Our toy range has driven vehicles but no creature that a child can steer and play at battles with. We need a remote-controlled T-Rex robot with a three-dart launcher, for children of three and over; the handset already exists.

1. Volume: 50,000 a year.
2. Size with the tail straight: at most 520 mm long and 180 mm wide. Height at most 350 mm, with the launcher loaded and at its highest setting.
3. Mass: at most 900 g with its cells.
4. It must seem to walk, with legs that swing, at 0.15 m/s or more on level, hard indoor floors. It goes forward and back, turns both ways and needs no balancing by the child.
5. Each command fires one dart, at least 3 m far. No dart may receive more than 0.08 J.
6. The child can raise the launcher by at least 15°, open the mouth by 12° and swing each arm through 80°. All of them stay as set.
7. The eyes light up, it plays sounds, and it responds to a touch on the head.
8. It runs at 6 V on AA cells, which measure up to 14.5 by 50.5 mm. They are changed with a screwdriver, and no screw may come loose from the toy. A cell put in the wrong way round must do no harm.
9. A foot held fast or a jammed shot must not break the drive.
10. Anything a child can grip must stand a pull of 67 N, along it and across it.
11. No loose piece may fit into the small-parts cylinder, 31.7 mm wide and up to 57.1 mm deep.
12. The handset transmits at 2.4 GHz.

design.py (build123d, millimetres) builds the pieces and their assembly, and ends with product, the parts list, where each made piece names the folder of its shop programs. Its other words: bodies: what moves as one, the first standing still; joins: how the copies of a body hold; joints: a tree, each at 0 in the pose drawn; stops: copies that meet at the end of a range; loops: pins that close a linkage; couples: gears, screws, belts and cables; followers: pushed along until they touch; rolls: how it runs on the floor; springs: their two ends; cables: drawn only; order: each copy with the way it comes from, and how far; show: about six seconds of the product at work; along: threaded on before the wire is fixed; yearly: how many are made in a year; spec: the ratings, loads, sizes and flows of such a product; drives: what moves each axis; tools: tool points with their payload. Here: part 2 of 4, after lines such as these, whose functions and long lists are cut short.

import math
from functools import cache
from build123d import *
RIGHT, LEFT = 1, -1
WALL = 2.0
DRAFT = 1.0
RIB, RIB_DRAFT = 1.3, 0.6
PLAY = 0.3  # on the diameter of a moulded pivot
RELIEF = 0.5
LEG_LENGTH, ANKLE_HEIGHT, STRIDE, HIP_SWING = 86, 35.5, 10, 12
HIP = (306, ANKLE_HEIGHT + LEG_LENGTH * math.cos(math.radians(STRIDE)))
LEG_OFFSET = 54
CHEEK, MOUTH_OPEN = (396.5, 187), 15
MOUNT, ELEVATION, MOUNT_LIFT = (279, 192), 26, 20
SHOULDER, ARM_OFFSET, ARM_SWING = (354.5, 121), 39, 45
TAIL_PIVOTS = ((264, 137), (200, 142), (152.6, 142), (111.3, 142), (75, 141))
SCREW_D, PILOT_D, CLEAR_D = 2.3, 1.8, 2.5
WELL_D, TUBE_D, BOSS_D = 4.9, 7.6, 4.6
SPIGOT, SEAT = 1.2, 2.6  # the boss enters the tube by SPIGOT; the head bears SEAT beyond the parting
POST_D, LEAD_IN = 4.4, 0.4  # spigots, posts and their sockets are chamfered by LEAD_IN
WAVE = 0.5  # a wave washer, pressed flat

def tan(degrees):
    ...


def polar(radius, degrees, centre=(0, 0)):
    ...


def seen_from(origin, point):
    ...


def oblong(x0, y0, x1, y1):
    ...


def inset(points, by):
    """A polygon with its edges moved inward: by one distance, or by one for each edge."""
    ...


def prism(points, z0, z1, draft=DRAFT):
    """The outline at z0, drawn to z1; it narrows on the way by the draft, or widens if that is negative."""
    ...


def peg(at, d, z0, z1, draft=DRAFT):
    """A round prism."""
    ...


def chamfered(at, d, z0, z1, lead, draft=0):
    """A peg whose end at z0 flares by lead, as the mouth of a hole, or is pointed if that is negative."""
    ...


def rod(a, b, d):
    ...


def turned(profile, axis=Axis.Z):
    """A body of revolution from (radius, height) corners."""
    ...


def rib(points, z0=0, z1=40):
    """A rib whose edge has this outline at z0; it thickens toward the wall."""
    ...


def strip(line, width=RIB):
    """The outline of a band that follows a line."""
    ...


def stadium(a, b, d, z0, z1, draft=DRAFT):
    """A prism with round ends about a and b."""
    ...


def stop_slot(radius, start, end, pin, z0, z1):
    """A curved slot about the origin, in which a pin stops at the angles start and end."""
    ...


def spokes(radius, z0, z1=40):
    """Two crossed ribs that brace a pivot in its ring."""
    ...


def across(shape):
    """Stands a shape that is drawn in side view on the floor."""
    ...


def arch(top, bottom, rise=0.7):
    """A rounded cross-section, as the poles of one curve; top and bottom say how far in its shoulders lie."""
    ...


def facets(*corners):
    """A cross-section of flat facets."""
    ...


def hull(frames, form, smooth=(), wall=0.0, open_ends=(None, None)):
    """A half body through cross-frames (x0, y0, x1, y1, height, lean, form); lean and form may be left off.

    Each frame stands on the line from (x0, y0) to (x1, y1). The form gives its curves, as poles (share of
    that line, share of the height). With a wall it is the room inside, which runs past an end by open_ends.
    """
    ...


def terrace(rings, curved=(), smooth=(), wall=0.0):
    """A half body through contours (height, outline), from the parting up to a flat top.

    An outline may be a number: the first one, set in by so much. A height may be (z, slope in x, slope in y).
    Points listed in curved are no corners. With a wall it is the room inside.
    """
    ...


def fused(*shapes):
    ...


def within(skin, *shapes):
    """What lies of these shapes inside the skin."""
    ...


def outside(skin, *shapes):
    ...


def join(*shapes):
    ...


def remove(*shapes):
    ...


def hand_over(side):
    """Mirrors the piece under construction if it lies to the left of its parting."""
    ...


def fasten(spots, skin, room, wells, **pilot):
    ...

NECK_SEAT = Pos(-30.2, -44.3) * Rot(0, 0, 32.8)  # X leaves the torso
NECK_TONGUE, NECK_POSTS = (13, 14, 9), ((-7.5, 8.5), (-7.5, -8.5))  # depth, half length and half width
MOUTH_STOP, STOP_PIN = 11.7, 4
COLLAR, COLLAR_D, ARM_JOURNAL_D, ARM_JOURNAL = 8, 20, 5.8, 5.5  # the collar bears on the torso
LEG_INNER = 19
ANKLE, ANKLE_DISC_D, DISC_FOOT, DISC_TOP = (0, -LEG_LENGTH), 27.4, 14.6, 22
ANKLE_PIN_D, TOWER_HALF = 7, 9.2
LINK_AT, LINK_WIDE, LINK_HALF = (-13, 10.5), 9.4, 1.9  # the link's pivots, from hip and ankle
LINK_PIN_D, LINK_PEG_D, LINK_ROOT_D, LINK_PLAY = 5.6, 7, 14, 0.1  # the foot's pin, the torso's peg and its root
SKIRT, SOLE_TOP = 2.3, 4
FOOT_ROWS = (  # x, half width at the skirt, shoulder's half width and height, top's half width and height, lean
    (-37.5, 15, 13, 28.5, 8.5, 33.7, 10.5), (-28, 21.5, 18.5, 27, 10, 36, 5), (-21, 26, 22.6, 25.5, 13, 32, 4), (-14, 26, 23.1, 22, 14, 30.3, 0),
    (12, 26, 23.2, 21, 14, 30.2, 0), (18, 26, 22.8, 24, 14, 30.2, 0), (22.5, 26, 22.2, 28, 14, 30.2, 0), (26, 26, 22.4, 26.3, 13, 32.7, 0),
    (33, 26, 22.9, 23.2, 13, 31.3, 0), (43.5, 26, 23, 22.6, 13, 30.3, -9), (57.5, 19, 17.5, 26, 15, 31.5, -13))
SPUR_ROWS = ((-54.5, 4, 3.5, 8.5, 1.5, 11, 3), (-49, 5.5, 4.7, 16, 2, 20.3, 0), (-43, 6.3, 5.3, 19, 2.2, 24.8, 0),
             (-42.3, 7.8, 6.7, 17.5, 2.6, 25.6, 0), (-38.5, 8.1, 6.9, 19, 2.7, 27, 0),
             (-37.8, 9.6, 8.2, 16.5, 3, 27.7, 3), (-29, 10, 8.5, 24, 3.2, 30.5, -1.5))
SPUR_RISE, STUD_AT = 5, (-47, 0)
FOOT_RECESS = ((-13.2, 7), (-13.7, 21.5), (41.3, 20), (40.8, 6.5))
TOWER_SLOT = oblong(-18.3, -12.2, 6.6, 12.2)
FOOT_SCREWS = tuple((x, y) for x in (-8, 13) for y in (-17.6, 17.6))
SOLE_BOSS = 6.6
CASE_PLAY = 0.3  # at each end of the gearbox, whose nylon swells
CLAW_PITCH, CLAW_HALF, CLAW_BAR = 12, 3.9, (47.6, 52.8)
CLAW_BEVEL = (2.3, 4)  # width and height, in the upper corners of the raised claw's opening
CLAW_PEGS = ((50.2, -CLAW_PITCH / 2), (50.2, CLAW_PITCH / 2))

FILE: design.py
CLAW_ROWS = (  # outer, middle and raised inner claw: x, underside, top, share of the width
    ((49, 4, 21, 1), (54, 4, 19.6, 1), (60, 3.3, 16.2, 0.97), (66, 1.5, 11.5, 0.8), (70.5, 0.8, 6.5, 0.55), (73.3, 1, 2.6, 0.25)),
    ((49, 4, 20, 1), (54, 6, 20.6, 1), (60, 8, 20, 1), (68, 6.5, 16, 0.85), (75.5, 2.2, 9.5, 0.55), (81, 2.6, 4.2, 0.25)),
    ((49, 18, 28.3, 1), (54, 18, 29.2, 1), (60, 19, 29.3, 0.97), (66, 18.3, 27.5, 0.8), (71, 17.8, 24.6, 0.55), (76, 19.8, 21.4, 0.25)))
WHEEL_D, WHEEL_X, WHEEL_SPAN = 26, 33, (10, 15)
ROLLER_D, ROLLER_X, ROLLER_SPAN = 13, -22, (12.8, 16.6)  # outboard of the motor's solder tabs


def ridge(rows, wall, past=None):
    frames = []
    for x, w0, w1, h1, w2, h2, lean in rows:
        f1, f2, g = (w0 - w1) / w0 / 2, (w0 - w2) / w0 / 2, (h1 - SKIRT) / (h2 - SKIRT)
        frames.append((x, w0, x, -w0, h2 - SKIRT, lean, facets((f1, g), (f2, 1), (1 - f2, 1), (1 - f1, g))))
    return Pos(0, 0, SKIRT) * hull(frames, None, wall=wall, open_ends=(None, past))


@cache
def foot_skin(wall=0.0):
    body = ridge(FOOT_ROWS, wall)
    spur = ridge([SPUR_ROWS[k] for k in (0, 1, 2, 6)] if wall else SPUR_ROWS, wall * 0.85, 2)
    r = ANKLE_DISC_D / 2 + 0.5 + wall
    pocket = across(peg((0, ANKLE_HEIGHT), 2 * r, 10, 30, 0))
    pocket &= prism(oblong(-25, -40, 25, 0.2 + wall - DISC_FOOT), 15, 55, -RIB_DRAFT)
    return fused(body, spur).cut(pocket, pocket.mirror(Plane.XZ))


def claw_lane(side, k):
    return side * CLAW_PITCH * (k - 1)


def spur_rise():
    return prism(oblong(-58, -9, -42.7, 9), SKIRT, SPUR_RISE)


def foot_notches(side):
    """Openings for the claws. The raised claw's is bevelled like its back, and so stays under the toe's shoulder."""
    *low, raised = [prism(oblong(48, claw_lane(side, k) - CLAW_HALF - 0.3, 60, claw_lane(side, k) + CLAW_HALF + 0.3), SKIRT,
                          max(rows[0][2], rows[1][2]) + 0.3, RIB_DRAFT) for k, rows in enumerate(CLAW_ROWS)]
    roof = raised.faces().sort_by(Axis.Z)[-1]
    return [*low, raised.chamfer(*CLAW_BEVEL, roof.edges().filter_by(Axis.X), roof)]


@cache
def foot_shell():
    middle, room = foot_skin(WALL / 2), foot_skin(WALL)
    flank = Pos(0, -26 + 0.03, SKIRT) * Rot(-4, 0, 0) * Rot(0, 0, -0.25) * Pos(0, 1.2, -SKIRT) * across(prism(FOOT_RECESS, 0, 6, -15))
    with BuildPart() as piece:
        join(foot_skin())
        remove(flank, flank.mirror(Plane.XZ))
        remove(room)
        remove(prism(TOWER_SLOT, 25, 40, -DRAFT), spur_rise())
        join(*within(middle, *(chamfered(at, BOSS_D, SOLE_BOSS, 30, -LEAD_IN, -RIB_DRAFT) for at in FOOT_SCREWS)))
        remove(*within(room, *(peg(at, PILOT_D, SOLE_BOSS, SOLE_BOSS + 10, RIB_DRAFT) for at in FOOT_SCREWS)))
        # stud under the spur, and ribs that hold the gearbox down
        join(peg(STUD_AT, 3, 1.5, 8, -DRAFT), *within(middle, peg(STUD_AT, 3.2, 7, 30, -DRAFT),
                                                      *(rib(oblong(x, -8, x + RIB, 8), CASE_TOP) for x in (-24, 26))))
    return piece.part


@cache
def make_foot(side):
    with BuildPart() as piece:
        join(foot_shell())
        remove(*foot_notches(side))
    return piece.part


@cache
def make_sole():
    edge = [FOOT_ROWS[k][:2] for k in (0, 2, -2, -1)]
    outline = inset(edge + [(x, -w) for x, w in edge[::-1]], WALL + 0.55)
    with BuildPart() as piece:
        join(prism(outline, SKIRT, SOLE_TOP))
        for way in (1, -1):
            remove(prism(oblong(WHEEL_X - 10.6, way * (WHEEL_SPAN[0] - 0.5), WHEEL_X + 10.6, way * (WHEEL_SPAN[1] + 0.6)), SKIRT, 9, -DRAFT),
                   prism(oblong(ROLLER_X - 6.6, way * (ROLLER_SPAN[0] - 0.3), ROLLER_X + 6.6, way * (ROLLER_SPAN[1] + 0.3)), SKIRT, 9, -DRAFT))
            join(prism(oblong(-2, way * (TOWER_HALF + 0.1), 8, way * (TOWER_HALF + 0.1 + RIB)), SOLE_TOP - 1, 9))
        join(prism(oblong(CASE_FRONT + CASE_PLAY, -7, CASE_FRONT + CASE_PLAY + RIB, 7), SOLE_TOP - 1, 9),
             prism(oblong(CASE_REAR - CASE_PLAY - RIB, -6, CASE_REAR - CASE_PLAY, 6), SOLE_TOP - 1, 8))
        join(*(peg(at, TUBE_D, SOLE_TOP - 1, SOLE_BOSS + SPIGOT) for at in FOOT_SCREWS), *(peg(at, 2.4, SOLE_TOP, 9) for at in CLAW_PEGS))
        remove(*(peg(at, WELL_D + 0.1, SKIRT, SOLE_BOSS - SEAT + SPIGOT) for at in FOOT_SCREWS),
               *(chamfered(at, BOSS_D + 0.2, SOLE_BOSS + SPIGOT, SOLE_BOSS, LEAD_IN) for at in FOOT_SCREWS))
        remove(*(peg(at, CLEAR_D, SKIRT, 9, 0) for at in FOOT_SCREWS))
    return piece.part


def claw(rows, y):
    sections = []
    for k, (x, low, top, share) in enumerate(rows):
        w, h = CLAW_HALF * share, top - low
        lean = {0: 0.02, len(rows) - 1: -0.1}.get(k, 0)
        corners = [(w, 0), (w - 0.025 * h - 0.05, 0.68 * h), (0.4 * w, h), (-0.4 * w, h), (0.025 * h + 0.05 - w, 0.68 * h), (-w, 0)]
        sections.append(Wire.make_polygon([(x + lean * z, y + v, low + z) for v, z in corners]))
    return Solid.make_loft(sections)


@cache
def make_claws(side):
    inner = claw_lane(side, 2)
    with BuildPart() as piece:
        join(prism(oblong(CLAW_BAR[0], -CLAW_PITCH - CLAW_HALF - 0.3, CLAW_BAR[1], CLAW_PITCH + CLAW_HALF + 0.3), SOLE_TOP, 10))
        join(prism(oblong(CLAW_BAR[0] + 0.3, inner - CLAW_HALF - 0.2, CLAW_BAR[1] - 0.05, inner + CLAW_HALF + 0.2), SOLE_TOP + 1, 19.5, RIB_DRAFT))
        join(*(claw(rows, claw_lane(side, k)) for k, rows in enumerate(CLAW_ROWS)))
        remove(*(peg(at, 2.5, SOLE_TOP, 10.5, RIB_DRAFT) for at in CLAW_PEGS))
    return piece.part


# ---------------------------------------------------------------- gears and foot drives, all
MODULE, PRESSURE, SHIFT, BACKLASH = 0.5, 20, 0.4, 0.06
PINION_TIP, WHEEL_TIP = 0.85, 1.1  # in modules: long teeth stay in mesh when the gears have taken up their play
MOTOR_TEETH, CROWN_TEETH, FOOT_PINION, FOOT_WHEEL, GUN_PINION, GUN_WHEEL = 8, 20, 10, 27, 8, 30
SHAFT_D, SHAFT_POINT, RUNNING_D, PRESSED_D, PINION_BORE = 2, 0.2, 2.1, 1.98, 1.94  # PRESSED_D goes on a knurl
GEAR_SEAT_D, AXLE_COLLAR = 2.4, (3.4, 0.6)  # the axle's gear passes clear over a wheel's knurl, and stops on the collar
MOTOR_SIZE, MOTOR_SHAFT, MOTOR_TABS = (20, 15, 25), 9.5, ((3.5, 9, -23.5), (-3.5, 9, -23.5))  # a 130 motor
MOTOR_NOSE, MOTOR_BELL, MOTOR_STUB = (6.15, 1.7), (10, 2.3), 1.3  # an FA-130's bosses, and its shaft's rear end
MOTOR_RPM = 9000
PINION_LENGTH, CROWN_TIP, CROWN_ROOT, CROWN_BACK, CROWN_PINION = 2.6, -1.72, -2.8, -4, 3.2
FOOT_FACES, AXLE_FACE = (2.4, 4), 3.6  # width of a wheel and of the pinion on it, and of the last wheel
FOOT_CENTRES = MODULE * (FOOT_PINION + FOOT_WHEEL) / 2
FOOT_TRAIN_ANGLES = (145, 215, 161)  # from the axle back to the crown gear
AXLE_AT = (WHEEL_X, WHEEL_D / 2)
SECOND_AT = polar(FOOT_CENTRES, FOOT_TRAIN_ANGLES[0], AXLE_AT)
FIRST_AT = polar(FOOT_CENTRES, FOOT_TRAIN_ANGLES[1], SECOND_AT)
CROWN_AT = polar(FOOT_CENTRES, FOOT_TRAIN_ANGLES[2], FIRST_AT)
FIRST_Z, SECOND_Z, AXLE_GEAR_Z, CROWN_HUB, GEAR_HUB = -6.9, -4, -1.1, 2, 5.5
MOTOR_FACE, PINION_SEAT = CROWN_AT[0] - 11.8, 5.7
FOOT_RATIO = CROWN_TEETH / MOTOR_TEETH * (FOOT_WHEEL / FOOT_PINION) ** 3
CASE_WALL, CASE_TOP, CASE_FRONT, CASE_REAR = 1.5, 27.7, 42.3, -31.8
CASE_OUTLINE = [(CASE_REAR, SOLE_TOP), (CASE_FRONT, SOLE_TOP), (CASE_FRONT, CASE_TOP), (6, CASE_TOP), (6, 38), (2.5, 41.7), (-6.5, 43.2), (-10, 51.2),
                (-15.5, 51.2), (-18, 48), (-17.8, 44), (-14.2, 39.5), (-14.2, CASE_TOP), (-29.5, CASE_TOP), (CASE_REAR, 22)]
CASE_SCREWS = ((38.2, 23.7), (1.4, 8.2), (-10.1, 31.5))
LINK_FOOT = (LINK_AT[0], ANKLE_HEIGHT + LINK_AT[1])
PIN_LENGTH, AXLE_LENGTH, ROLLER_PIN_D, RIM_D = 16, 32, 4, 22


def teeth(count, z0, z1):
    """An involute spur gear with a tooth on +X. Pinions are shifted outward, and wheels inward by as much."""
    shift = SHIFT if count < 17 else -SHIFT
    pitch = MODULE * count / 2
    base, root, tip = pitch * math.cos(math.radians(PRESSURE)), pitch + MODULE * (shift - 1.25), pitch + MODULE * (shift + (PINION_TIP if count < 17 else WHEEL_TIP))
    thick = MODULE * (math.pi / 2 + 2 * shift * tan(PRESSURE)) - BACKLASH

    def half(radius):
        roll, at_pitch = (math.acos(min(base / r, 1)) for r in (radius, pitch))
        return math.degrees(thick / 2 / pitch + math.tan(at_pitch) - at_pitch - math.tan(roll) + roll)

    def spot(radius, angle):
        return (*polar(radius, angle), z0)

    start, step, edges = max(base, root), 360 / count, []
    radii = (start, (start + tip) / 2, tip)
    for a in (k * step for k in range(count)):
        edges += [Edge.make_three_point_arc(*(spot(r, a - half(r)) for r in radii)),
                  Edge.make_line(spot(tip, a - half(tip)), spot(tip, a + half(tip))),
                  Edge.make_three_point_arc(*(spot(r, a + half(r)) for r in radii[::-1]))]
        gap = [spot(start, a + half(start)), spot(root, a + half(start)), spot(root, a + step - half(start)), spot(start, a + step - half(start))]
        gap = gap if start > root else gap[1:3]
        edges += [Edge.make_line(p, q) for p, q in zip(gap, gap[1:])]
    return Solid.extrude(Face(Wire(edges)), (0, 0, z1 - z0))


def in_mesh(direction, pinion_turn, pinion, wheel):
    """How far a wheel is turned, so that it meshes with the pinion from which it lies in that direction."""
    return direction + 180 - (180 - pinion * (direction - pinion_turn)) / wheel


@cache
def make_pinion():
    with BuildPart() as piece:
        join(teeth(MOTOR_TEETH, 0, PINION_LENGTH))
        remove(peg((0, 0), PINION_BORE, 0, PINION_LENGTH, 0))
    return piece.part


@cache
def make_compound_gear(wheel, pinion, faces):
    with BuildPart() as piece:
        join(teeth(wheel, 0, faces[0]), teeth(pinion, faces[0], sum(faces)))
        remove(peg((0, 0), RUNNING_D, 0, sum(faces), 0))
    return piece.part


@cache
def make_output_gear(wheel, face, hub, seat=SHAFT_D):
    with BuildPart() as piece:
        join(teeth(wheel, 0, face), peg((0, 0), seat + 2.5, face, hub))
        remove(peg((0, 0), seat + PRESSED_D - SHAFT_D, 0, hub, 0))
    return piece.part


@cache
def make_crown_gear():
    """About the point where the motor's axis crosses its own."""
    ends = ((4.6, 0.26, 0.72), (5, 0.3, 1), (5.75, 0.2, 1.4))  # radius, width at the tip and at the root
    tooth = Solid.make_loft([Wire.make_polygon([(r, -low / 2, CROWN_ROOT - 0.1), (r, low / 2, CROWN_ROOT - 0.1), (r, top / 2, CROWN_TIP),
                                                (r, -top / 2, CROWN_TIP)]) for r, top, low in ends], ruled=True)
    with BuildPart() as piece:
        join(peg((0, 0), 11.7, CROWN_BACK, CROWN_ROOT, 0), teeth(FOOT_PINION, CROWN_BACK - CROWN_PINION, CROWN_BACK),
             peg((0, 0), 4.1, CROWN_ROOT, CROWN_HUB))
        join(*(tooth.rotate(Axis.Z, (k + 0.5) * 360 / CROWN_TEETH) for k in range(CROWN_TEETH)))
        remove(peg((0, 0), RUNNING_D, -8, CROWN_HUB, 0))
    return piece.part


@cache
def case_skin(wall=0.0):
    """The tower's rear corner is bevelled to clear the leg's hem."""
    bevel = across(prism([(wall - 19, -0.5), (wall - 16, 10), (-22, 10), (-22, -0.5)], -55, -35, 0))
    return prism(inset(CASE_OUTLINE, wall), 0, TOWER_HALF - wall, RIB_DRAFT) - bevel


def case_notch():
    """The link's way out of the tower."""
    return prism(oblong(-19.5, 40.8, -5.6, 53), 0, LINK_HALF + 0.25)


def stub_notch():
    """Room for the rear end of the motor's shaft."""
    return prism(oblong(CASE_REAR - 1, CROWN_AT[1] - 1.6, CASE_REAR + 3, CROWN_AT[1] + 1.6), 0, 1.6)


@cache
def make_gearbox(side):
    middle, room = case_skin(CASE_WALL / 2), case_skin(CASE_WALL)
    height, (wide, flat, long) = CROWN_AT[1], MOTOR_SIZE
    if side == RIGHT:
        ends = (CROWN_HUB, FIRST_Z + sum(FOOT_FACES), SECOND_Z + sum(FOOT_FACES), AXLE_GEAR_Z + GEAR_HUB)
    else:
        ends = (CROWN_PINION - CROWN_BACK, -FIRST_Z, -SECOND_Z, -AXLE_GEAR_Z)
    with BuildPart() as piece:
        join(case_skin())
        remove(room)
        remove(case_notch(), stub_notch())
        # the motor's cradles
        join(*within(middle, *(rib(oblong(x, 3, x + RIB, 29)) - rod((-40, height, 0), (9, height, 0), d)
                               for x, d in ((MOTOR_FACE + 0.15, MOTOR_NOSE[0] + 0.15), (MOTOR_FACE - 7, wide + 0.15), (MOTOR_FACE - 16, wide + 0.15)))))
        if side == RIGHT:
            remove(prism(oblong(MOTOR_FACE - long - 0.3, height - 5, MOTOR_FACE - long + 3.3, height + 5), 5, 10, 0))
        # hubs that space the gears and carry their pins
        join(*(peg(at, 3.75, end + 0.15, TOWER_HALF - 1, -RIB_DRAFT) for at, end in zip((CROWN_AT, FIRST_AT, SECOND_AT, AXLE_AT), ends)))
        remove(*(peg(at, SHAFT_D + 0.02, PIN_LENGTH / 2 + 0.1, -2, -RIB_DRAFT) for at in (CROWN_AT, FIRST_AT, SECOND_AT)),
               peg(AXLE_AT, RUNNING_D, TOWER_HALF, 0, -RIB_DRAFT))
        # ankle bearing, the link's pin and the roller's stub
        join(peg((0, ANKLE_HEIGHT), 10.4, 0, TOWER_HALF - 1, -RIB_DRAFT), peg(LINK_FOOT, LINK_PIN_D, 0.05, 3, 0),
             *within(middle, peg(LINK_FOOT, 9, LINK_HALF + 0.25, TOWER_HALF - 1, -RIB_DRAFT)))
        remove(peg((0, ANKLE_HEIGHT), ANKLE_PIN_D + PLAY + 0.1, 0, TOWER_HALF, RIB_DRAFT), peg(LINK_FOOT, 2.8, 0, TOWER_HALF - CASE_WALL))
        join(Pos(ROLLER_X, ROLLER_D / 2) * turned([(0, TOWER_HALF - 1), (2.3, TOWER_HALF - 1), (2.3, ROLLER_SPAN[0] - 0.2),
                                                   (ROLLER_PIN_D / 2, ROLLER_SPAN[0] - 0.2),
                                                   (ROLLER_PIN_D / 2 - 0.03, ROLLER_SPAN[1]), (ROLLER_PIN_D / 2 - 0.4, ROLLER_SPAN[1] + 0.4),
                                                   (0, ROLLER_SPAN[1] + 0.4)]))
        remove(peg((ROLLER_X, ROLLER_D / 2), 1.8, TOWER_HALF - CASE_WALL - 0.5, ROLLER_SPAN[0] + 1))
        if side == LEFT:  # the bosses merge with the wall
            join(*within(middle, *(peg(at, 6.2, 0, 10, -RIB_DRAFT) for at in CASE_SCREWS)))
        fasten(CASE_SCREWS, middle, room, side == RIGHT)
        hand_over(side)
    return piece.part


@cache
def make_wheel():
    """From its inner face; the floor of its bore stops it on the axle's end."""
    wide, r, deep = WHEEL_SPAN[1] - WHEEL_SPAN[0], RIM_D / 2, AXLE_LENGTH / 2 - WHEEL_SPAN[0]
    with BuildPart() as piece:
        join(turned([(PRESSED_D / 2 + 0.3, 0), (r + 0.8, 0), (r + 0.75, 1), (r + 0.06, 1), (r - 0.02, wide - 0.4), (r - 0.4, wide), (r - 1.3, wide),
                     (r - 1.45, 1.5), (2.7, 1.5), (2.55, deep + 1), (0, deep + 1), (0, deep), (PRESSED_D / 2, deep), (PRESSED_D / 2, 0.3)]))
        join(*(prism(oblong(2, -0.55, r - 0.8, 0.55), 1, wide - 1.5).rotate(Axis.Z, a) for a in range(0, 360, 60)))
    return piece.part


@cache
def make_tyre():
    wide, r, bore = WHEEL_SPAN[1] - WHEEL_SPAN[0], WHEEL_D / 2, RIM_D / 2 - 0.25  # stretched onto the rim
    with BuildPart() as piece:
        join(turned([(bore, 1), (r - 0.5, 1), (r, 1.5), (r, wide - 0.8), (r - 0.8, wide), (bore, wide)]))
    return piece.part


@cache
def make_roller():
    wide, r, bore = ROLLER_SPAN[1] - ROLLER_SPAN[0], ROLLER_D / 2, (ROLLER_PIN_D + PLAY) / 2
    with BuildPart() as piece:
        join(turned([(bore, 0), (r - 0.6, 0), (r - 0.03, 0.6), (r, wide / 2), (r - 0.03, wide - 0.6), (r - 0.6, wide), (r - 1.4, wide),
                     (r - 1.6, 1.8), (bore + 1.4, 1.8), (bore + 1.2, wide), (bore, wide)]))
    return piece.part


@cache
def make_shaft(length):
    """Steel wire with pointed ends; the seats of gears and wheels are knurled."""
    with BuildPart() as piece:
        Cylinder(SHAFT_D / 2, length, align=(Align.CENTER, Align.CENTER, Align.MIN))
        chamfer(piece.edges().filter_by(GeomType.CIRCLE), SHAFT_POINT)
    return piece.part


def axle_profile():
    """Radius and height, from the axle's left end."""
    r, seat, collar = SHAFT_D / 2, AXLE_LENGTH / 2 + AXLE_GEAR_Z, AXLE_LENGTH / 2 + AXLE_GEAR_Z + GEAR_HUB - AXLE_COLLAR[1]
    return [(0, 0), (r - SHAFT_POINT, 0), (r, SHAFT_POINT), (r, seat), (GEAR_SEAT_D / 2, seat + LEAD_IN), (GEAR_SEAT_D / 2, collar),
            (AXLE_COLLAR[0] / 2, collar), (AXLE_COLLAR[0] / 2, seat + GEAR_HUB), (r, seat + GEAR_HUB), (r, AXLE_LENGTH - SHAFT_POINT),
            (r - SHAFT_POINT, AXLE_LENGTH), (0, AXLE_LENGTH)]


@cache
def make_axle():
    with BuildPart() as piece:
        join(turned(axle_profile()))
    return piece.part


@cache
def make_axle_gear():
    return make_output_gear(FOOT_WHEEL, AXLE_FACE, GEAR_HUB - AXLE_COLLAR[1], GEAR_SEAT_D)


# ---------------------------------------------------------------- launcher, about its mount, X along the barrels
GUN_FORM, NOZZLE_FORM = arch(0.22, 0.14, 0.72), arch(0.2, 0.2, 0.62)
GUN_FRAMES = ((-21.8, 39, -25.3, 9.3, 11.5, 3), (-19.3, 40.3, -21.8, 7.8, 13.5), (-18.3, 41.3, -20.5, 5.2, 15), (-15.3, 44.3, -15.3, 2.8, 17),
              (-7, 47.4, -9, -1, 19.5), (4, 47, 4, -3, 20.6),
              (18, 45.4, 18, -4, 21), (45, 44.6, 45, -3.5, 21), (50.8, 39.8, 52, -2.8, 20.8, -3))
NOZZLE_FRAMES = ((46, 39.3, 46, -2.5, 20.3), (57, 39.1, 57, -2.4, 20.3), (64, 38.6, 64, -2.3, 20.3), (74, 38.8, 73, -2.2, 20.4),
                 (75, 39.3, 74, -2.4, 21), (82, 38.8, 81.3, -2, 20.8), (84, 36.5, 83.3, 1, 18.3))
HOOD = ((18.5, 50), (45.5, 50), (51.3, 37.5), (53.5, 25.5), (53.5, 17), (17, 24))
SIDE_PLATE = [(-16.5, 17.5), (-10, 20.5), (-2.5, 16.8), (10.5, 16.8), (14.5, 25.5), (46.5, 25), (53, 17), (44, 4), (31.5, 1), (12, -5), (3.5, -7.5),
              (-8.5, -4), (-15, 3.5)]
SIDE_PLATE_FACE = [(-13, 16), (-9.3, 17.3), (-3.3, 14), (12.5, 14), (16.3, 22), (43.3, 22), (47.5, 15.5), (41.3, 6.3), (31, 3.3), (11.5, -3),
                   (3.3, -5.3), (-7, -2), (-12, 5)]
SIDE_PLATE_TOP = 25
CHIN = [(11, 2), (13.5, -7), (32.5, -12.5), (55, -1.7), (52, 6)]
CHIN_HALF, CHIN_RECESS = 15.5, ((26.5, -4), (39, -0.7), (44.5, -3), (32.5, -8))
KNUCKLE_R, PEDESTAL_HALF = 13, 8
KNUCKLE_LIP = 218  # the angle at which the knuckle's wall ends, square, behind the pedestal
HATCH, HATCH_RIVETS = ((-4.5, 50), (4, 50), (11.5, 34), (10.3, 17.5), (-4, 18.3)), ((-1, 21), (8, 21))
VENT, VENT_PITCH, VENTS = ((19, 39.3), (22.3, 39.3), (26, 35.3), (22.7, 35.3)), 5, 5
GUN_SLOT = ((21, 29), (42, 28.7))
GRIP, GRIP_SCOOPS = ((4.5, 3.5), (16.5, 7.5), (27.5, 10.3), (32.5, 4.5), (11.5, -2.3), (5.5, -3)), ((8.5, -0.3), (16, 1.8), (23.5, 4.5))
NOZZLE_RECESSES = (((54.5, 24.5), (72.5, 25), (73.3, 22), (72, 19.3), (54.5, 19.3)),
                   ((56, 37.5), (62.5, 32.5), (63.5, 27.5), (55, 27.5)), ((65, 32), (67.5, 30), (72.5, 37), (66, 36.5)),
                   ((75.7, 12), (78.7, 12), (78.5, 6), (75.7, 6)))
NOZZLE_PANEL, NOZZLE_DIMPLE = ((49.5, 11.2), (66.5, 11.4), (69.3, 8.5), (69.3, 0.5), (53.5, 0.5)), (65, 6.7)
GUN_SCREWS = ((-13.3, 38.5), (14, 39.5), (16, 12.5), (78.3, 37.7), (74.8, 1.2))
BARREL_AXIS, MUZZLE_OPENING = 18, 28.6
SECTOR_R, PEDESTAL_STOP, STOP_START = 33, 21, 10  # the pedestal's sector; radius and first angle of its stop slot
PEDESTAL_POSTS = ((12, -22.5), (24, -22.5))


@cache
def gun_body(wall=0.0):
    frames = [GUN_FRAMES[k] for k in (0, 3, 4, 5, 6, 7, 8)] if wall > 0.8 else GUN_FRAMES
    return hull(frames, GUN_FORM, wall=wall)


@cache
def gun_nozzle(wall=0.0):
    frames = [*NOZZLE_FRAMES[:4], (81.5, 38.8, 81, -2, 20.5), (84, 37.5, 83.3, 0, 19)] if wall > 0.8 else NOZZLE_FRAMES
    return hull(frames, NOZZLE_FORM, wall=wall, open_ends=(3, None))


@cache
def gun_skin(wall=0.0):
    plate = terrace([(0, inset(SIDE_PLATE, -0.5)), (SIDE_PLATE_TOP - 3.5, SIDE_PLATE), (SIDE_PLATE_TOP, SIDE_PLATE_FACE)], wall=wall)
    chin = terrace([(0, CHIN), (CHIN_HALF - 4, 0.5), (CHIN_HALF, 2.2)], wall=wall)
    knuckle = turned([(0, 0), (KNUCKLE_R + 0.2 - wall, 0), (KNUCKLE_R - wall, 13 - wall), (10.5 - wall, 14 - wall), (10 - wall, 19 - wall),
                      (0, 19 - wall)])
    return fused(gun_body(wall), gun_nozzle(wall), plate, chin, knuckle)


def gun_notches():
    """Openings for the pedestal and the barrels."""
    arc = [polar(SECTOR_R + 0.6, a) for a in (-28, -21, -14, -7, 0)]
    lip = [polar(r, KNUCKLE_LIP) for r in (KNUCKLE_R + 2, KNUCKLE_R - WALL - 1)]
    return [prism([(-9.5, -16), *lip, (-6, 4), *arc[::-1]], 0, PEDESTAL_HALF + 0.6),
            rod((80, BARREL_AXIS, 0), (87, BARREL_AXIS, 0), MUZZLE_OPENING) & prism(oblong(79, 0, 88, 40), 0, 20)]


@cache
def launcher_shell():
    middle, room = gun_skin(WALL / 2), gun_skin(WALL)
    top = SIDE_PLATE_TOP
    with BuildPart() as piece:
        join(gun_skin())
        # hood with its vents and slot, and the riveted hatch
        join(*within(gun_body(-0.9), prism(HOOD, 0, 24), prism(HATCH, 0, 24)))
        remove(*outside(gun_body(-0.2), *(prism([(x + k * VENT_PITCH, y) for x, y in VENT], 10, 24, -DRAFT) for k in range(VENTS)),
                        stadium(*GUN_SLOT, 3.4, 15, 24, -DRAFT)))
        join(*within(gun_body(-1.4), stadium(*GUN_SLOT, 6.6, 17, 24) - stadium(*GUN_SLOT, 4.2, 17, 24, -DRAFT),
                     *(peg(at, 3.4, 18, 24) - peg(at, 1.4, 18, 24, -DRAFT) for at in HATCH_RIVETS)))
        # reliefs of the side plate, the chin and the nozzle
        join(prism(GRIP, top - 1, top + RELIEF, 20))
        remove(*(stadium(polar(2, 280, at), polar(2, 100, at), 2.2, top - 0.2, top + 1, -30) for at in GRIP_SCOOPS),
               prism(CHIN_RECESS, CHIN_HALF - 0.6, CHIN_HALF + 0.3, -30) - gun_body(-0.1))
        remove(*outside(gun_nozzle(RELIEF), *(prism(r, 3, 24, -DRAFT) for r in NOZZLE_RECESSES)))
        join(*within(gun_nozzle(-0.7), prism(NOZZLE_PANEL, 3, 24)))
        remove(*outside(gun_nozzle(0.3), peg(NOZZLE_DIMPLE, 4, 10, 24, -DRAFT)))
        join(prism(inset(CHIN_RECESS, 1.2), CHIN_HALF - 1, CHIN_HALF - 0.1, 15))
        join(*(peg(at, TUBE_D + 0.6, 0, 7.2, 3) for at in GUN_SCREWS[3:]))
        remove(room)
        remove(*gun_notches())
        join(*within(middle, *gun_cradles()))
    return piece.part


@cache
def make_launcher(side):
    middle, room = gun_skin(WALL / 2), gun_skin(WALL)
    seat = PEDESTAL_HALF + (WAVE if side == RIGHT else 0)
    with BuildPart() as piece:
        join(launcher_shell())
        # the mount: a ring that bears on the pedestal, and the pin that stops the lift
        join(*within(middle, peg((0, 0), 14.6, seat, 30, -RIB_DRAFT) - peg((0, 0), 11.8, seat, 30, RIB_DRAFT),
                     peg(polar(PEDESTAL_STOP, STOP_START - ELEVATION), STOP_PIN, PEDESTAL_HALF - 2, 30, -RIB_DRAFT)))
        join(*within(middle, rib(oblong(-4, -7, 4, -1), 16.5), *spokes(6.3, seat + 0.3)))
        fasten([(0, 0), *GUN_SCREWS], middle, room, side == RIGHT)
        hand_over(side)
    return piece.part


@cache
def pedestal_skin(wall=0.0):
    outline = [(0, -9.4), (3.8, -14.5), (5, -27.5), (29, -27.5), (29.6, -14.5), polar(SECTOR_R, 0), polar(SECTOR_R, 25), (15, 14.6),
               *(polar(9.4, a) for a in range(90, 270, 30))]
    return terrace([(0, outline), (PEDESTAL_HALF - 1.5, 0.15), (PEDESTAL_HALF, 0.9)], curved=(5, 9, 10, 12, 13), wall=wall)


def pedestal_notches():
    """Ways for the launcher's wires."""
    return [prism(oblong(16.3, -29, 19.7, -24), 0, 2), prism(oblong(-1.5, 6, 6.5, 14), 0, 3.3)]


@cache
def make_pedestal(side):
    middle, room = pedestal_skin(WALL / 2), pedestal_skin(WALL)
    with BuildPart() as piece:
        join(pedestal_skin())
        remove(prism([(15, -4.3), (24.5, -2.3), (25, -4.3), (15.3, -6.3)], PEDESTAL_HALF - 0.4, 9, -10),
               stadium((15, -8.5), (30, -6), 0.9, PEDESTAL_HALF - 0.4, 9, -10))
        remove(room)
        join(*within(middle, peg((0, 0), 10.8, PEDESTAL_HALF - 4, 9, -DRAFT), *(peg(at, POST_D + 3.2, 0, 9, -RIB_DRAFT) for at in PEDESTAL_POSTS)))
        remove(peg((0, 0), (TUBE_D if side == RIGHT else BOSS_D) + 0.15 + PLAY, 2, 9, -RIB_DRAFT),
               *(chamfered(at, POST_D + 0.4, PEDESTAL_HALF, 0, LEAD_IN, RIB_DRAFT) for at in PEDESTAL_POSTS))
        remove(stop_slot(PEDESTAL_STOP, STOP_START, STOP_START + MOUNT_LIFT, STOP_PIN, 4, 9), *pedestal_notches())
        hand_over(side)
    return piece.part


# ---------------------------------------------------------------- firing gear: Z along the barrels from the mount, X to the left
BARREL_CIRCLE, BARREL_ANGLES = 10, (75, 195, 315)
BARRELS = [polar(BARREL_CIRCLE, a) for a in BARREL_ANGLES]
GUN_CENTRES, GUN_FACES, GUN_STAGE = MODULE * (GUN_PINION + GUN_WHEEL) / 2, (2, 2.8), 2.5
LAYSHAFT_AT, GUN_MOTOR_AT = polar(GUN_CENTRES, 30), polar(GUN_CENTRES, 90)

GUN_RATIO = GUN_WHEEL / MOTOR_TEETH * (GUN_WHEEL / GUN_PINION) ** 3
CUP_BACK, CUP_FLOOR, FIRST_WHEEL, BREECH, BLOCK_BACK, BLOCK_FLOOR, CATCH_FLOOR, BLOCK_FRONT, MUZZLE_PLATE, MUZZLE_END = 20.2, 21.7, 22.7, 32.7, 34.9, 64, 65.5, 69, 70.5, 85.6
CUP_EAR, LAYSHAFT = 1.2, (21.3, 14)
CUP_SCREWS, MUZZLE_SCREWS = ((-12.9, 6.3), (14.3, -6)), (polar(10.5, 15), polar(10.5, 135))
BLOCK_R, BLOCK_KEY = 18.1, (15.4, 6)
CAM_BASE, CAM_LIFT, CAM_NOSE, CAM_REST, CAM_SHAFT = 4, 1.4, 0.8, 255, (21.4, 55)
CAM_BACK, CAM_FACE = 63.4, (66.2, 68.7)  # the index track lies behind the firing lobe
INDEX_REACH, INDEX_NOSE, INDEX_LAG = 2.4, 1.4, 22  # its three lobes close the switch 6 degrees before each rest, the motor's braking way
INDEX_LOW, INDEX_HIGH = INDEX_REACH / 2 + INDEX_NOSE, INDEX_REACH + INDEX_NOSE
HOME_SWITCH, HOME_SEAT = (6.4, 11.1, 2.85, 3.2), 62.9  # from, to, half width, height
HOME_PLUNGER, HOME_TABS = 1.6, ((13.5, 1.2), (13.5, -1.2))
HOME_TIP = polar(INDEX_REACH, INDEX_LAG)[0] + math.sqrt((INDEX_NOSE + HOME_PLUNGER / 2) ** 2 - polar(INDEX_REACH, INDEX_LAG)[1] ** 2) - HOME_PLUNGER / 2
CLUTCH_TEETH, CLUTCH_RING, CLUTCH_DEEP, CLUTCH_GAP = 6, (2, 3.4), 0.55, 0.6  # a face ratchet with flanks of 45 degrees
CLUTCH_D, CLUTCH_BACK, CLUTCH_END = 7.6, CAM_FACE[1] + CLUTCH_GAP, 74
CAM_GEAR_END = FIRST_WHEEL + 3 * GUN_STAGE + GEAR_HUB
CLUTCH_SPRING = dict(wire=0.6, outer=4, active_coils=20, free_length=38, fitted_length=round(CAM_BACK - CAM_GEAR_END, 2))
CATCH_HALF, CATCH_WINDOW, CATCH_END, CATCH_LIP, CATCH_SEAT = 3.4, 6.4, 13, 67.4, 16.8
PLUNGER_D, PLUNGER_LENGTH, PLUNGER_TRAVEL = 5.6, 3, 19
DART_D, DART_NECK, DART_LENGTH, DART_HEAD_D, DART_HEAD = 3.5, 2.3, 90, 7.6, 15
DART_TAIL, DART_SHANK = BLOCK_FLOOR - PLUNGER_TRAVEL, DART_LENGTH - DART_HEAD
FIRING_SPRING = dict(wire=0.4, outer=5.4, active_coils=10.5, free_length=27.3, fitted_length=round(DART_TAIL - PLUNGER_LENGTH - BLOCK_BACK, 2))
CATCH_SPRING = dict(wire=0.25, outer=3.2, active_coils=3, free_length=5.5, fitted_length=round(CATCH_SEAT - CATCH_END, 2))


def gun_cradles():
    """Ribs of the launcher's halves, which hold the motor and the barrel block."""
    height, (wide, flat, long) = BARREL_AXIS + GUN_MOTOR_AT[1], MOTOR_SIZE
    can = rod((-9, height, 0), (22, height, 0), wide + 0.15) & prism(oblong(-9, height - flat / 2 - 0.1, 22, height + flat / 2 + 0.1), 0, 12,
                                                                     RIB_DRAFT)
    back = CUP_BACK - long - MOTOR_BELL[1] - 0.2
    stub = prism(oblong(back - 3, height - 1.6, back + 1, height + 1.6), 0, 1.6)
    ribs = [rib(oblong(5, height - 10, 5 + RIB, 50)) - can, rib(oblong(back - RIB, height - 5, back, height + 5)) - stub,
            rib(strip([(back - 0.5, height), (back - 8, height)]), 2)]
    bore = rod((55, BARREL_AXIS, 0), (80, BARREL_AXIS, 0), 2 * BLOCK_R - 4)
    ribs += [rib(oblong(x, BARREL_AXIS + way * 11.5, x + RIB, BARREL_AXIS + way * 23)) - bore for x in (BLOCK_FLOOR - 0.2 - RIB, MUZZLE_PLATE + 0.2)
             for way in (1, -1)]
    return [*ribs, rib(oblong(BLOCK_FLOOR - 2, BARREL_AXIS + BLOCK_KEY[1] - RIB / 2, MUZZLE_PLATE + 2, BARREL_AXIS + BLOCK_KEY[1] + RIB / 2),
                       BLOCK_KEY[0] + 0.2)]


def key_notches(z0, z1):
    return [prism(oblong(way * BLOCK_KEY[0], BLOCK_KEY[1] - 0.85, way * 20, BLOCK_KEY[1] + 0.85), z0, z1, 0) for way in (1, -1)]


def cup_skin(wall, z0, z1):
    return fused(*(peg(at, d - 2 * wall, z1, z0) for at, d in (((0, 0), 19.6), (LAYSHAFT_AT, 19.6), (GUN_MOTOR_AT, 10.4))))


@cache
def make_gear_cup():
    with BuildPart() as piece:
        join(cup_skin(0, CUP_BACK, BREECH))
        join(*(stadium(at, (at[0] * 0.5, at[1] * 0.5), 5.4, BREECH, BREECH - CUP_EAR) for at in CUP_SCREWS))
        remove(cup_skin(1.4, CUP_FLOOR, BREECH))
        join(*(peg(at, 4.4, CUP_FLOOR - 0.5, FIRST_WHEEL - 0.15) for at in ((0, 0), LAYSHAFT_AT)))
        # beside the first wheel the hub runs on, and keeps the second clear of the motor's pinion
        join(peg((0, 0), 5.4, CUP_FLOOR - 0.5, FIRST_WHEEL + GUN_STAGE - 0.15) - peg(LAYSHAFT_AT, 2 * GUN_CENTRES - 1, CUP_BACK, BREECH, 0))
        remove(peg((0, 0), RUNNING_D, CAM_SHAFT[0] - 0.2, BREECH, 0), peg(LAYSHAFT_AT, SHAFT_D + 0.05, LAYSHAFT[0] - 0.1, BREECH, 0))
        remove(peg(GUN_MOTOR_AT, MOTOR_NOSE[0] + 0.05, CUP_BACK, CUP_FLOOR + 1, 0), *(peg(at, CLEAR_D, BREECH - 2, BREECH, 0) for at in CUP_SCREWS))
    return piece.part


@cache
def make_breech():
    """The gear cup's lid, which also seats the firing springs."""
    with BuildPart() as piece:
        with BuildSketch(Plane.XY.offset(BREECH)):
            with Locations((0, 0), LAYSHAFT_AT):
                Circle(9.8)
            with Locations(GUN_MOTOR_AT):
                Circle(5.2)
            with Locations(*BARRELS):
                Circle(4.4)
            for x, y in CUP_SCREWS:
                SlotCenterPoint((0.75 * x, 0.75 * y), (x, y), 5.4)
        extrude(amount=BLOCK_BACK - BREECH)
        join(*(peg(at, 4.3, BLOCK_BACK, BLOCK_BACK + 2, 5) for at in BARRELS), peg(LAYSHAFT_AT, 4.4, BLOCK_BACK, sum(LAYSHAFT) + 1.2))
        remove(peg((0, 0), 4.8, BREECH, BLOCK_BACK, 0), peg(LAYSHAFT_AT, SHAFT_D + 0.05, BREECH, sum(LAYSHAFT) + 0.2, 0),
               *(peg(at, CLEAR_D, BREECH, BLOCK_BACK, 0) for at in CUP_SCREWS))
    return piece.part


def switch_seat():
    """The home switch's pocket in the block's floor, with ways for its plunger and its leads."""
    near, far, half, _ = HOME_SWITCH
    gaps = ((oblong(near - 0.1, -half - 0.1, far + 0.1, half + 0.1), HOME_SEAT), (oblong(INDEX_HIGH - 0.3, -1.1, near, 1.1), HOME_SEAT + 0.6),
            (oblong(far, -2, far + 3.4, 2), HOME_SEAT + 0.6))
    return [prism(gap, low, BLOCK_FRONT, -RIB_DRAFT).rotate(Axis.Z, CAM_REST) for gap, low in gaps]


@cache
def make_barrel_block():
    guide = prism(oblong(6.5, -CATCH_HALF - 1.5, 19, CATCH_HALF + 1.5), CATCH_FLOOR, BLOCK_FRONT) & peg((0, 0), 2 * BLOCK_R - 0.3, CATCH_FLOOR,
                                                                                                        BLOCK_FRONT)
    guide = guide.cut(prism(oblong(0, -CATCH_HALF - 0.15, CATCH_END + CAM_LIFT + 0.4, CATCH_HALF + 0.15), CATCH_FLOOR, BLOCK_FRONT, -DRAFT),
                      prism(oblong(9, -1.75, CATCH_SEAT, 1.75), CATCH_FLOOR, BLOCK_FRONT, -DRAFT))
    _, far, half, _ = HOME_SWITCH
    nest = prism(oblong(5, -half - 1.5, far + 1.3, half + 1.5), BLOCK_FLOOR, HOME_SEAT - 1.2)
    webs = [*zip(BARRELS, BARRELS[1:] + BARRELS[:1]), *zip(CUP_SCREWS, BARRELS[1:])]
    with BuildPart() as piece:
        join(peg((0, 0), 2 * BLOCK_R, BLOCK_FLOOR, CATCH_FLOOR))
        join(*(peg(at, 8.7, BLOCK_BACK, BLOCK_FLOOR, -RIB_DRAFT) for at in BARRELS),
             *(peg(at, BOSS_D - 0.1, BLOCK_BACK, BLOCK_FLOOR, -RIB_DRAFT) for at in CUP_SCREWS))
        join(*(rib(strip(web, 1 if k < 3 else 3), BLOCK_BACK, BLOCK_FLOOR) for k, web in enumerate(webs)))
        join(nest.rotate(Axis.Z, CAM_REST))
        remove(*switch_seat())
        join(*(guide.rotate(Axis.Z, a) for a in BARREL_ANGLES), *(peg(at, BOSS_D, CATCH_FLOOR, BLOCK_FRONT) for at in MUZZLE_SCREWS),
             *(peg(at, BOSS_D, BLOCK_FLOOR, BLOCK_FLOOR - 2.5) for at in MUZZLE_SCREWS))
        remove(*(peg(at, PLUNGER_D + PLAY, BLOCK_FLOOR, BLOCK_BACK, -RIB_DRAFT) for at in BARRELS),
               *(peg(at, DART_D + 0.4, BLOCK_FLOOR - 1, CATCH_FLOOR, 0) for at in BARRELS))
        remove(peg((0, 0), 2 * INDEX_HIGH + 0.4, BLOCK_FLOOR, CATCH_FLOOR, 0),
               *(peg(at, PILOT_D, BLOCK_FRONT, BLOCK_FLOOR - 3, RIB_DRAFT) for at in MUZZLE_SCREWS), *key_notches(BLOCK_FLOOR, CATCH_FLOOR))
        remove(*(peg(at, PILOT_D, BLOCK_BACK, BLOCK_BACK + 8, RIB_DRAFT) for at in CUP_SCREWS),
               *(peg(at, 2.8, BLOCK_FRONT, BLOCK_BACK + 12, RIB_DRAFT) for at in CUP_SCREWS))
    return piece.part


def clutch_dome(wall=0.0):
    """The room for the clutch, in three steps; the last is the cam shaft's front bearing."""
    steps = ((CLUTCH_D / 2 + 0.3, CLUTCH_BACK + 1.6), (2.6, CLUTCH_END + 0.5), (RUNNING_D / 2, sum(CAM_SHAFT) + 0.2))
    return fused(*(peg((0, 0), 2 * (r + wall), top + wall, BLOCK_FRONT, -DRAFT if wall or r > 2 else 0) for r, top in steps))


@cache
def make_muzzle():
    with BuildPart() as piece:
        join(peg((0, 0), 2 * BLOCK_R, BLOCK_FRONT, MUZZLE_PLATE), clutch_dome(1.1))
        join(peg(polar(sum(HOME_SWITCH[:2]) / 2, CAM_REST), 3.4, BLOCK_FRONT, HOME_SEAT + HOME_SWITCH[3] + 0.05))  # holds the switch down
        join(*(Pos(*at) * turned([(0, MUZZLE_PLATE), (3.75, MUZZLE_PLATE), (3.55, MUZZLE_END - 0.7), (3, MUZZLE_END), (0, MUZZLE_END)])
               for at in BARRELS))
        remove(*(Pos(*at) * turned([(0, BLOCK_FRONT), (2.05, BLOCK_FRONT), (DART_D / 2 + 0.15, MUZZLE_END - 0.5), (2.3, MUZZLE_END), (0, MUZZLE_END)])
                 for at in BARRELS))
        remove(clutch_dome(), *(peg(at, CLEAR_D, BLOCK_FRONT, MUZZLE_PLATE, 0) for at in MUZZLE_SCREWS),
               *key_notches(BLOCK_FRONT, MUZZLE_PLATE))
    return piece.part


def clutch_teeth(root, way):
    """A ring of ratchet teeth that stands on the face at root, toward +Z or -Z."""
    pitch, ends = 360 / CLUTCH_TEETH, []
    for r in CLUTCH_RING:
        half = r * tan(pitch / 4)
        corners = ((half + CLUTCH_DEEP / 2 + 0.1, root - way * 0.1), (half - CLUTCH_DEEP / 2, root + way * CLUTCH_DEEP))
        ends.append(Wire.make_polygon([(r, y, z) for y, z in corners] + [(r, -y, z) for y, z in corners[::-1]]))
    tooth = Solid.make_loft(ends, ruled=True)
    return [tooth.rotate(Axis.Z, pitch * (k + (way < 0) / 2)) for k in range(CLUTCH_TEETH)]


@cache
def make_clutch():
    """Pressed on the cam shaft; it drives the cam, which a spring holds against its teeth."""
    with BuildPart() as piece:
        join(peg((0, 0), CLUTCH_D, CLUTCH_BACK, CLUTCH_BACK + 1.2, 0), peg((0, 0), 4.6, CLUTCH_BACK + 1.2, CLUTCH_END), *clutch_teeth(CLUTCH_BACK, -1))
        remove(peg((0, 0), PRESSED_D, CLUTCH_BACK, CLUTCH_END, 0))
    return piece.part


@cache
def make_cam():
    """It turns and slides on its shaft. The firing lobe points along +X."""
    with BuildPart() as piece:
        with BuildSketch(Plane.XY.offset(CAM_BACK)) as index:
            RegularPolygon(INDEX_REACH + 2 * INDEX_NOSE, 3, rotation=-INDEX_LAG)
            fillet(index.vertices(), INDEX_NOSE)
        extrude(amount=CAM_FACE[0] - CAM_BACK)
        with BuildSketch(Plane.XY.offset(CAM_FACE[0])):
            nose, reach = CAM_NOSE, CAM_BASE + CAM_LIFT - CAM_NOSE
            flank = math.degrees(math.acos((CAM_BASE - nose) / reach))
            with BuildLine():
                ThreePointArc(polar(CAM_BASE, flank), (-CAM_BASE, 0), polar(CAM_BASE, -flank))
                Line(polar(CAM_BASE, -flank), polar(nose, -flank, (reach, 0)))
                ThreePointArc(polar(nose, -flank, (reach, 0)), (reach + nose, 0), polar(nose, flank, (reach, 0)))
                Line(polar(nose, flank, (reach, 0)), polar(CAM_BASE, flank))
            make_face()
        extrude(amount=CAM_FACE[1] - CAM_FACE[0])
        join(*clutch_teeth(CAM_FACE[1], 1))
        remove(peg((0, 0), RUNNING_D + 0.1, CAM_BACK, CLUTCH_BACK, 0))
    return piece.part


@cache
def make_catch():
    """It slides outward along +X; the dart passes through its window."""
    back, front, lip = CATCH_FLOOR + 0.25, BLOCK_FRONT - 0.05, BARREL_CIRCLE + DART_NECK / 2 + 0.05
    window = [(CATCH_WINDOW, back - 1), (lip + 0.8, back - 1), (lip + 0.8, CATCH_LIP), (lip, CATCH_LIP), (lip, CATCH_LIP + 0.7), (lip + 0.7, front),
              (lip + 0.7, front + 1), (CATCH_WINDOW, front + 1)]
    with BuildPart() as piece:
        join(prism(oblong(CAM_BASE, -CATCH_HALF, CATCH_END, CATCH_HALF), back, front, RIB_DRAFT))
        remove(across(prism(window, -2, 2, 0)))
    return piece.part


@cache
def make_plunger():
    """From its face, which pushes the dart."""
    r = PLUNGER_D / 2
    with BuildPart() as piece:
        join(turned([(0, 0), (r - 0.3, 0), (r, -0.3), (r, -PLUNGER_LENGTH), (2.1, -PLUNGER_LENGTH), (1.8, -PLUNGER_LENGTH - 3),
                     (1, -PLUNGER_LENGTH - 3), (0.9, -1.6), (0, -1.6)]))
    return piece.part


def dart_core():
    """Along +X from its tail: a cone that lifts the catch, the catch's groove, and a neck that keys the tip."""
    r, groove, head = DART_D / 2, CATCH_LIP - DART_TAIL, DART_SHANK
    return turned([(0, 0), (0.9, 0), (r, 2.5), (r, groove), (DART_NECK / 2, groove), (DART_NECK / 2, groove + 1.7), (r, groove + 2.6),
                   (r, head + 3), (1.2, head + 3.3), (1.2, head + 5.5), (r, head + 5.8), (r, head + 8), (1.2, head + 9), (0, head + 9)], Axis.X)


@cache
def make_dart():
    with BuildPart() as piece:
        join(dart_core())
    return piece.part


@cache
def make_dart_tip():
    """From its rear face."""
    r = DART_HEAD_D / 2
    with BuildPart() as piece:
        with BuildSketch():
            with BuildLine():
                Polyline((DART_HEAD, 0), (0, 0), (0, r - 1.3), (2.5, r - 0.2), (DART_HEAD - r, r))
                RadiusArc((DART_HEAD - r, r), (DART_HEAD, 0), r)
            make_face()
        revolve(axis=Axis.X)
        remove(Pos(-DART_SHANK, 0, 0) * dart_core())
    return piece.part


# ---------------------------------------------------------------- torso, about the hips
TORSO_FORM = arch(0.26, 0.2, 0.68)
TORSO_FRAMES = ((-46, 41.3, -65.5, -10.5, 21), (-43.3, 44, -63.5, -16.5, 24), (-29, 49.7, -42, -27, 30), (-9, 52.6, -14, -36.5, 33.3),
                (10, 52.6, 15, -39.3, 33.5), (26, 50, 43.5, -33.3, 31),
                (37, 48.2, 62, -23, 27.5), (41.8, 47.8, 76, -10.8, 24.3), (44, 47.3, 76, -2.3, 21))
SPINE_FORM = ([(0, 0), (0.02, 0.45), (0.25, 0.8), (0.86, 1)], [(0.86, 1), (0.95, 0.97)], [(0.95, 0.97), (1, 0)])
SPINE_FRAMES = ((-42.7, 44.8, -41.3, 38.3, 16.5), (-36.5, 50.8, -33.5, 41.7, 17), (-33.5, 53.2, -30, 43, 17), (-23, 56.3, -22, 45.2, 17),
                (-8.5, 58.1, -8, 47, 17), (6.5, 58.8, 6, 48, 16.6),
                (20, 56.4, 21.5, 47.2, 15.6), (21.3, 55.2, 22.7, 47, 10), (27.5, 53.8, 28, 46.5, 8.5), (33, 49.6, 33, 46, 6))
SPINE_TAB = ((-10.5, 55), (-9.5, 60.3), (-3, 62.3), (3, 59.3), (3, 55))
TORSO_PLATES = (((-43, 29), (-39.5, 34.5), (-27.5, 37.3), (-30.5, 31.5)), ((-24, 32.5), (-20, 39.3), (-4.5, 40.3), (-8, 33.5)),
                ((-2.5, 33), (1, 40.3), (18, 38.5), (27.5, 43), (38.5, 40), (29.5, 26.5), (15, 30.5)),
                ((34, 24), (43, 37.5), (47, 36), (53.5, 26.5), (49.5, 23.5)))
BELLY_SEAM = ((33, -22.5), (41.5, -19.5), (54, -17))
TORSO_SCREWS = ((-56, -10), (-26.5, 42), (8.5, 47), (67, -5.5))
HIP_BOSS = (27, LEG_OFFSET - LEG_INNER - 0.2)  # inner and outer face
TIE, LINK_TIES, HIP_TIES = 1.9, (35, 62, 120, 152), (250, 290)  # ribs that fan out from the link's peg and the hip's bearing
SHOULDER_BOSS = (ARM_OFFSET - COLLAR - ARM_JOURNAL + WAVE, ARM_OFFSET - COLLAR)
SHOULDER_AT, TAIL_AT, NECK_AT, MOUNT_AT = (seen_from(HIP, p) for p in (SHOULDER, TAIL_PIVOTS[0], CHEEK, MOUNT))
BOX_X, BOX_HALF, BOX_MOUTH, BOX_FLANGE, BOX_TOP = 4, 18, -37.5, (-24, -22), 21.2  # battery box
LUG_REACH, LUG_D, DOOR_EAR = 22.3, 8, 11
ROCKER_X, ROCKER_GAP, ROCKER_POST = -22, (-26.7, -16.3), (2.7, 4.5)  # between two posts of the box; a post's thickness and half width
SPEAKER_SEAT, SPEAKER_D, SPEAKER_HIGH = Pos(50, -15) * Rot(0, 0, 27), 29, 5  # it faces -Y
SWITCH_SEAT, SWITCH_BODY, SWITCH_THROW = Pos(-46.8, -25) * Rot(0, 0, -26), (5.8, 2.6, 7.2, 3), 3.6  # half length, bottom, top, half width
KNOB = (4.4, 4)


@cache
def torso_body(wall=0.0):
    return hull(TORSO_FRAMES, TORSO_FORM, smooth=((1, 7),), wall=wall)


@cache
def torso_skin(wall=0.0):
    frames = SPINE_FRAMES
    if wall:  # the spine's room opens into the body's
        frames = [(x0, y0, x1, y1 - 3.5 * wall / WALL, half - 1.5 * wall / WALL)
                  for x0, y0, x1, y1, half in (SPINE_FRAMES[k] for k in (1, 2, 3, 4, 5, 6))]
    return fused(torso_body(wall), hull(frames, SPINE_FORM, smooth=((1, 5),) if wall else ((2, 6),), wall=wall))


def torso_notches():
    """Openings for tail, pedestal, neck, battery box, switch and sound."""
    deep, long, wide = NECK_TONGUE
    mount, neck = Pos(*MOUNT_AT), Pos(*NECK_AT) * NECK_SEAT
    return [prism([(-45, 35.7), (-52, 38), (-67.5, -4), (-60, -6)], 0, 12.6),
            mount * prism([(3.2, -8), (4.4, -24), (29.6, -24), (31.4, -8)], 0, PEDESTAL_HALF + 0.2, RIB_DRAFT),
            neck * prism(oblong(-4, -long - 0.2, 2, long + 0.2), 0, wide + 0.1),
            prism(oblong(BOX_X - BOX_HALF - 0.3, -44, BOX_X + BOX_HALF + 0.3, -27), 0, BOX_HALF + 0.15, RIB_DRAFT),
            prism(oblong(BOX_X - LUG_REACH - LUG_D / 2 - 0.6, -44, BOX_X + LUG_REACH + DOOR_EAR / 2 + 0.3, -27.5), 0, DOOR_EAR / 2 + 0.3),
            SWITCH_SEAT * prism(oblong(-(KNOB[0] + SWITCH_THROW) / 2 - 0.3, -2, (KNOB[0] + SWITCH_THROW) / 2 + 0.3, 2.5), 0, KNOB[1] / 2 + 0.3),
            *(SPEAKER_SEAT * prism(oblong(x - 1, -18, x + 1, -8.5), 0, 8) for x in (-8, -4, 0, 4, 8))]


def torso_ribs():
    """Seats of the battery box, the speaker and the switch."""
    rear, front, (length, low, high, wide) = BOX_X - BOX_HALF, BOX_X + BOX_HALF, SWITCH_BODY
    under, over = BOX_FLANGE[0] - 0.2, BOX_FLANGE[1] + 0.2
    ribs = [rib(oblong(ROCKER_GAP[0] - RIB, over, ROCKER_GAP[0], over + 12), ROCKER_POST[1] + 0.7)]
    for x0, x1, z in ((-30.5, -23.6, 0), (front + 1.2, front + 7.5, DOOR_EAR / 2 + 0.7)):  # a T under each end of the box's flange
        ribs += [rib(oblong(x0, under - RIB, x1, under), z), rib(strip([((x0 + x1) / 2, under - 0.5), ((x0 + x1) / 2, -42)]), z)]
    ribs += [rib(strip([(front + 4.5, over), (front + 4.5, over + 10)]))]
    for x in (rear + 1, front - 1):  # a stub over each corner of the box's top, braced by a web beside the board
        ribs += [rib(oblong(x - 3, BOX_TOP + 0.2, x + 3, BOX_TOP + 0.2 + TIE), BOX_HALF - 3),
                 rib(strip([(x, BOX_TOP - 4.5), (x, 42)], TIE), BOX_HALF + 3)]
    rim, half = SPEAKER_D / 2 + 0.15, SPEAKER_HIGH / 2 + 0.1
    cage = rib(oblong(-rim - RIB, -half - RIB, rim + RIB, half + RIB)).cut(rod((0, -9, 0), (0, 9, 0), SPEAKER_D - 4),
                                                                           prism(oblong(-rim, -half - 0.15, rim, half + 0.15), 0, 40, RIB_DRAFT))
    nest = rib(oblong(-length - 1.5, 0.5, length + 1.5, high + 1.4)).cut(prism(oblong(-length - 0.15, 0, length + 0.15, high + 0.1), 0, 40,
                                                                               RIB_DRAFT), prism(oblong(-4, high - 1, 4, high + 4), 0, 2.5))
    return [*ribs, SPEAKER_SEAT * cage, SPEAKER_SEAT * rib(oblong(-0.65, -3, 0.65, 3), rim), SWITCH_SEAT * nest,
            SWITCH_SEAT * rib(oblong(-0.65, 0.5, 0.65, high + 0.5), wide + 0.1)]


def torso_posts():
    return [tuple((Pos(*NECK_AT) * NECK_SEAT * Pos(*at)).position)[:2] for at in NECK_POSTS] + [(MOUNT_AT[0] + x, MOUNT_AT[1] + y)
                                                                                                for x, y in PEDESTAL_POSTS]


def post_ribs():
    """They brace the posts, right up to the neck and to the pedestal."""
    (x0, y), (x1, _) = PEDESTAL_POSTS
    lines = [[(x0 - 4.5, y), (x1 + 4.5, y)], *([(x, y - 5), (x, y + 14)] for x in (x0, x1))]
    return [*(Pos(*MOUNT_AT) * rib(strip(line), PEDESTAL_HALF + 0.3) for line in lines),
            *(Pos(*NECK_AT) * NECK_SEAT * rib(strip([(x - 4, y), (2, y)], 1.6), NECK_TONGUE[2] + 0.3) for x, y in NECK_POSTS)]


def link_peg(wall=0.0):
    """A hollow cone from inside the torso to the link's eye, with a pin for that and a nose that finds it."""
    root, pin, eye, nose = LINK_ROOT_D / 2, LINK_PEG_D / 2, LEG_OFFSET - LINK_HALF - 0.3, LEG_OFFSET + LINK_HALF + 0.3
    outline = [(root + 0.05, 31), (root - 0.02, HIP_BOSS[1] + 2.7), (pin + 0.9, eye), (pin, eye), (pin - 0.01, nose), (1.2, nose + 4.5)]
    if wall:
        outline = [(root - wall + 0.15, 20), (root - wall, HIP_BOSS[1] + 1), (pin + 0.6 - wall, eye - 1), (pin + 0.4 - wall, nose - 0.5),
                   (3 - wall, nose + 4.5 - wall)]
    return Pos(*LINK_AT) * turned([(0, outline[0][1]), *outline, (0, outline[-1][1])])
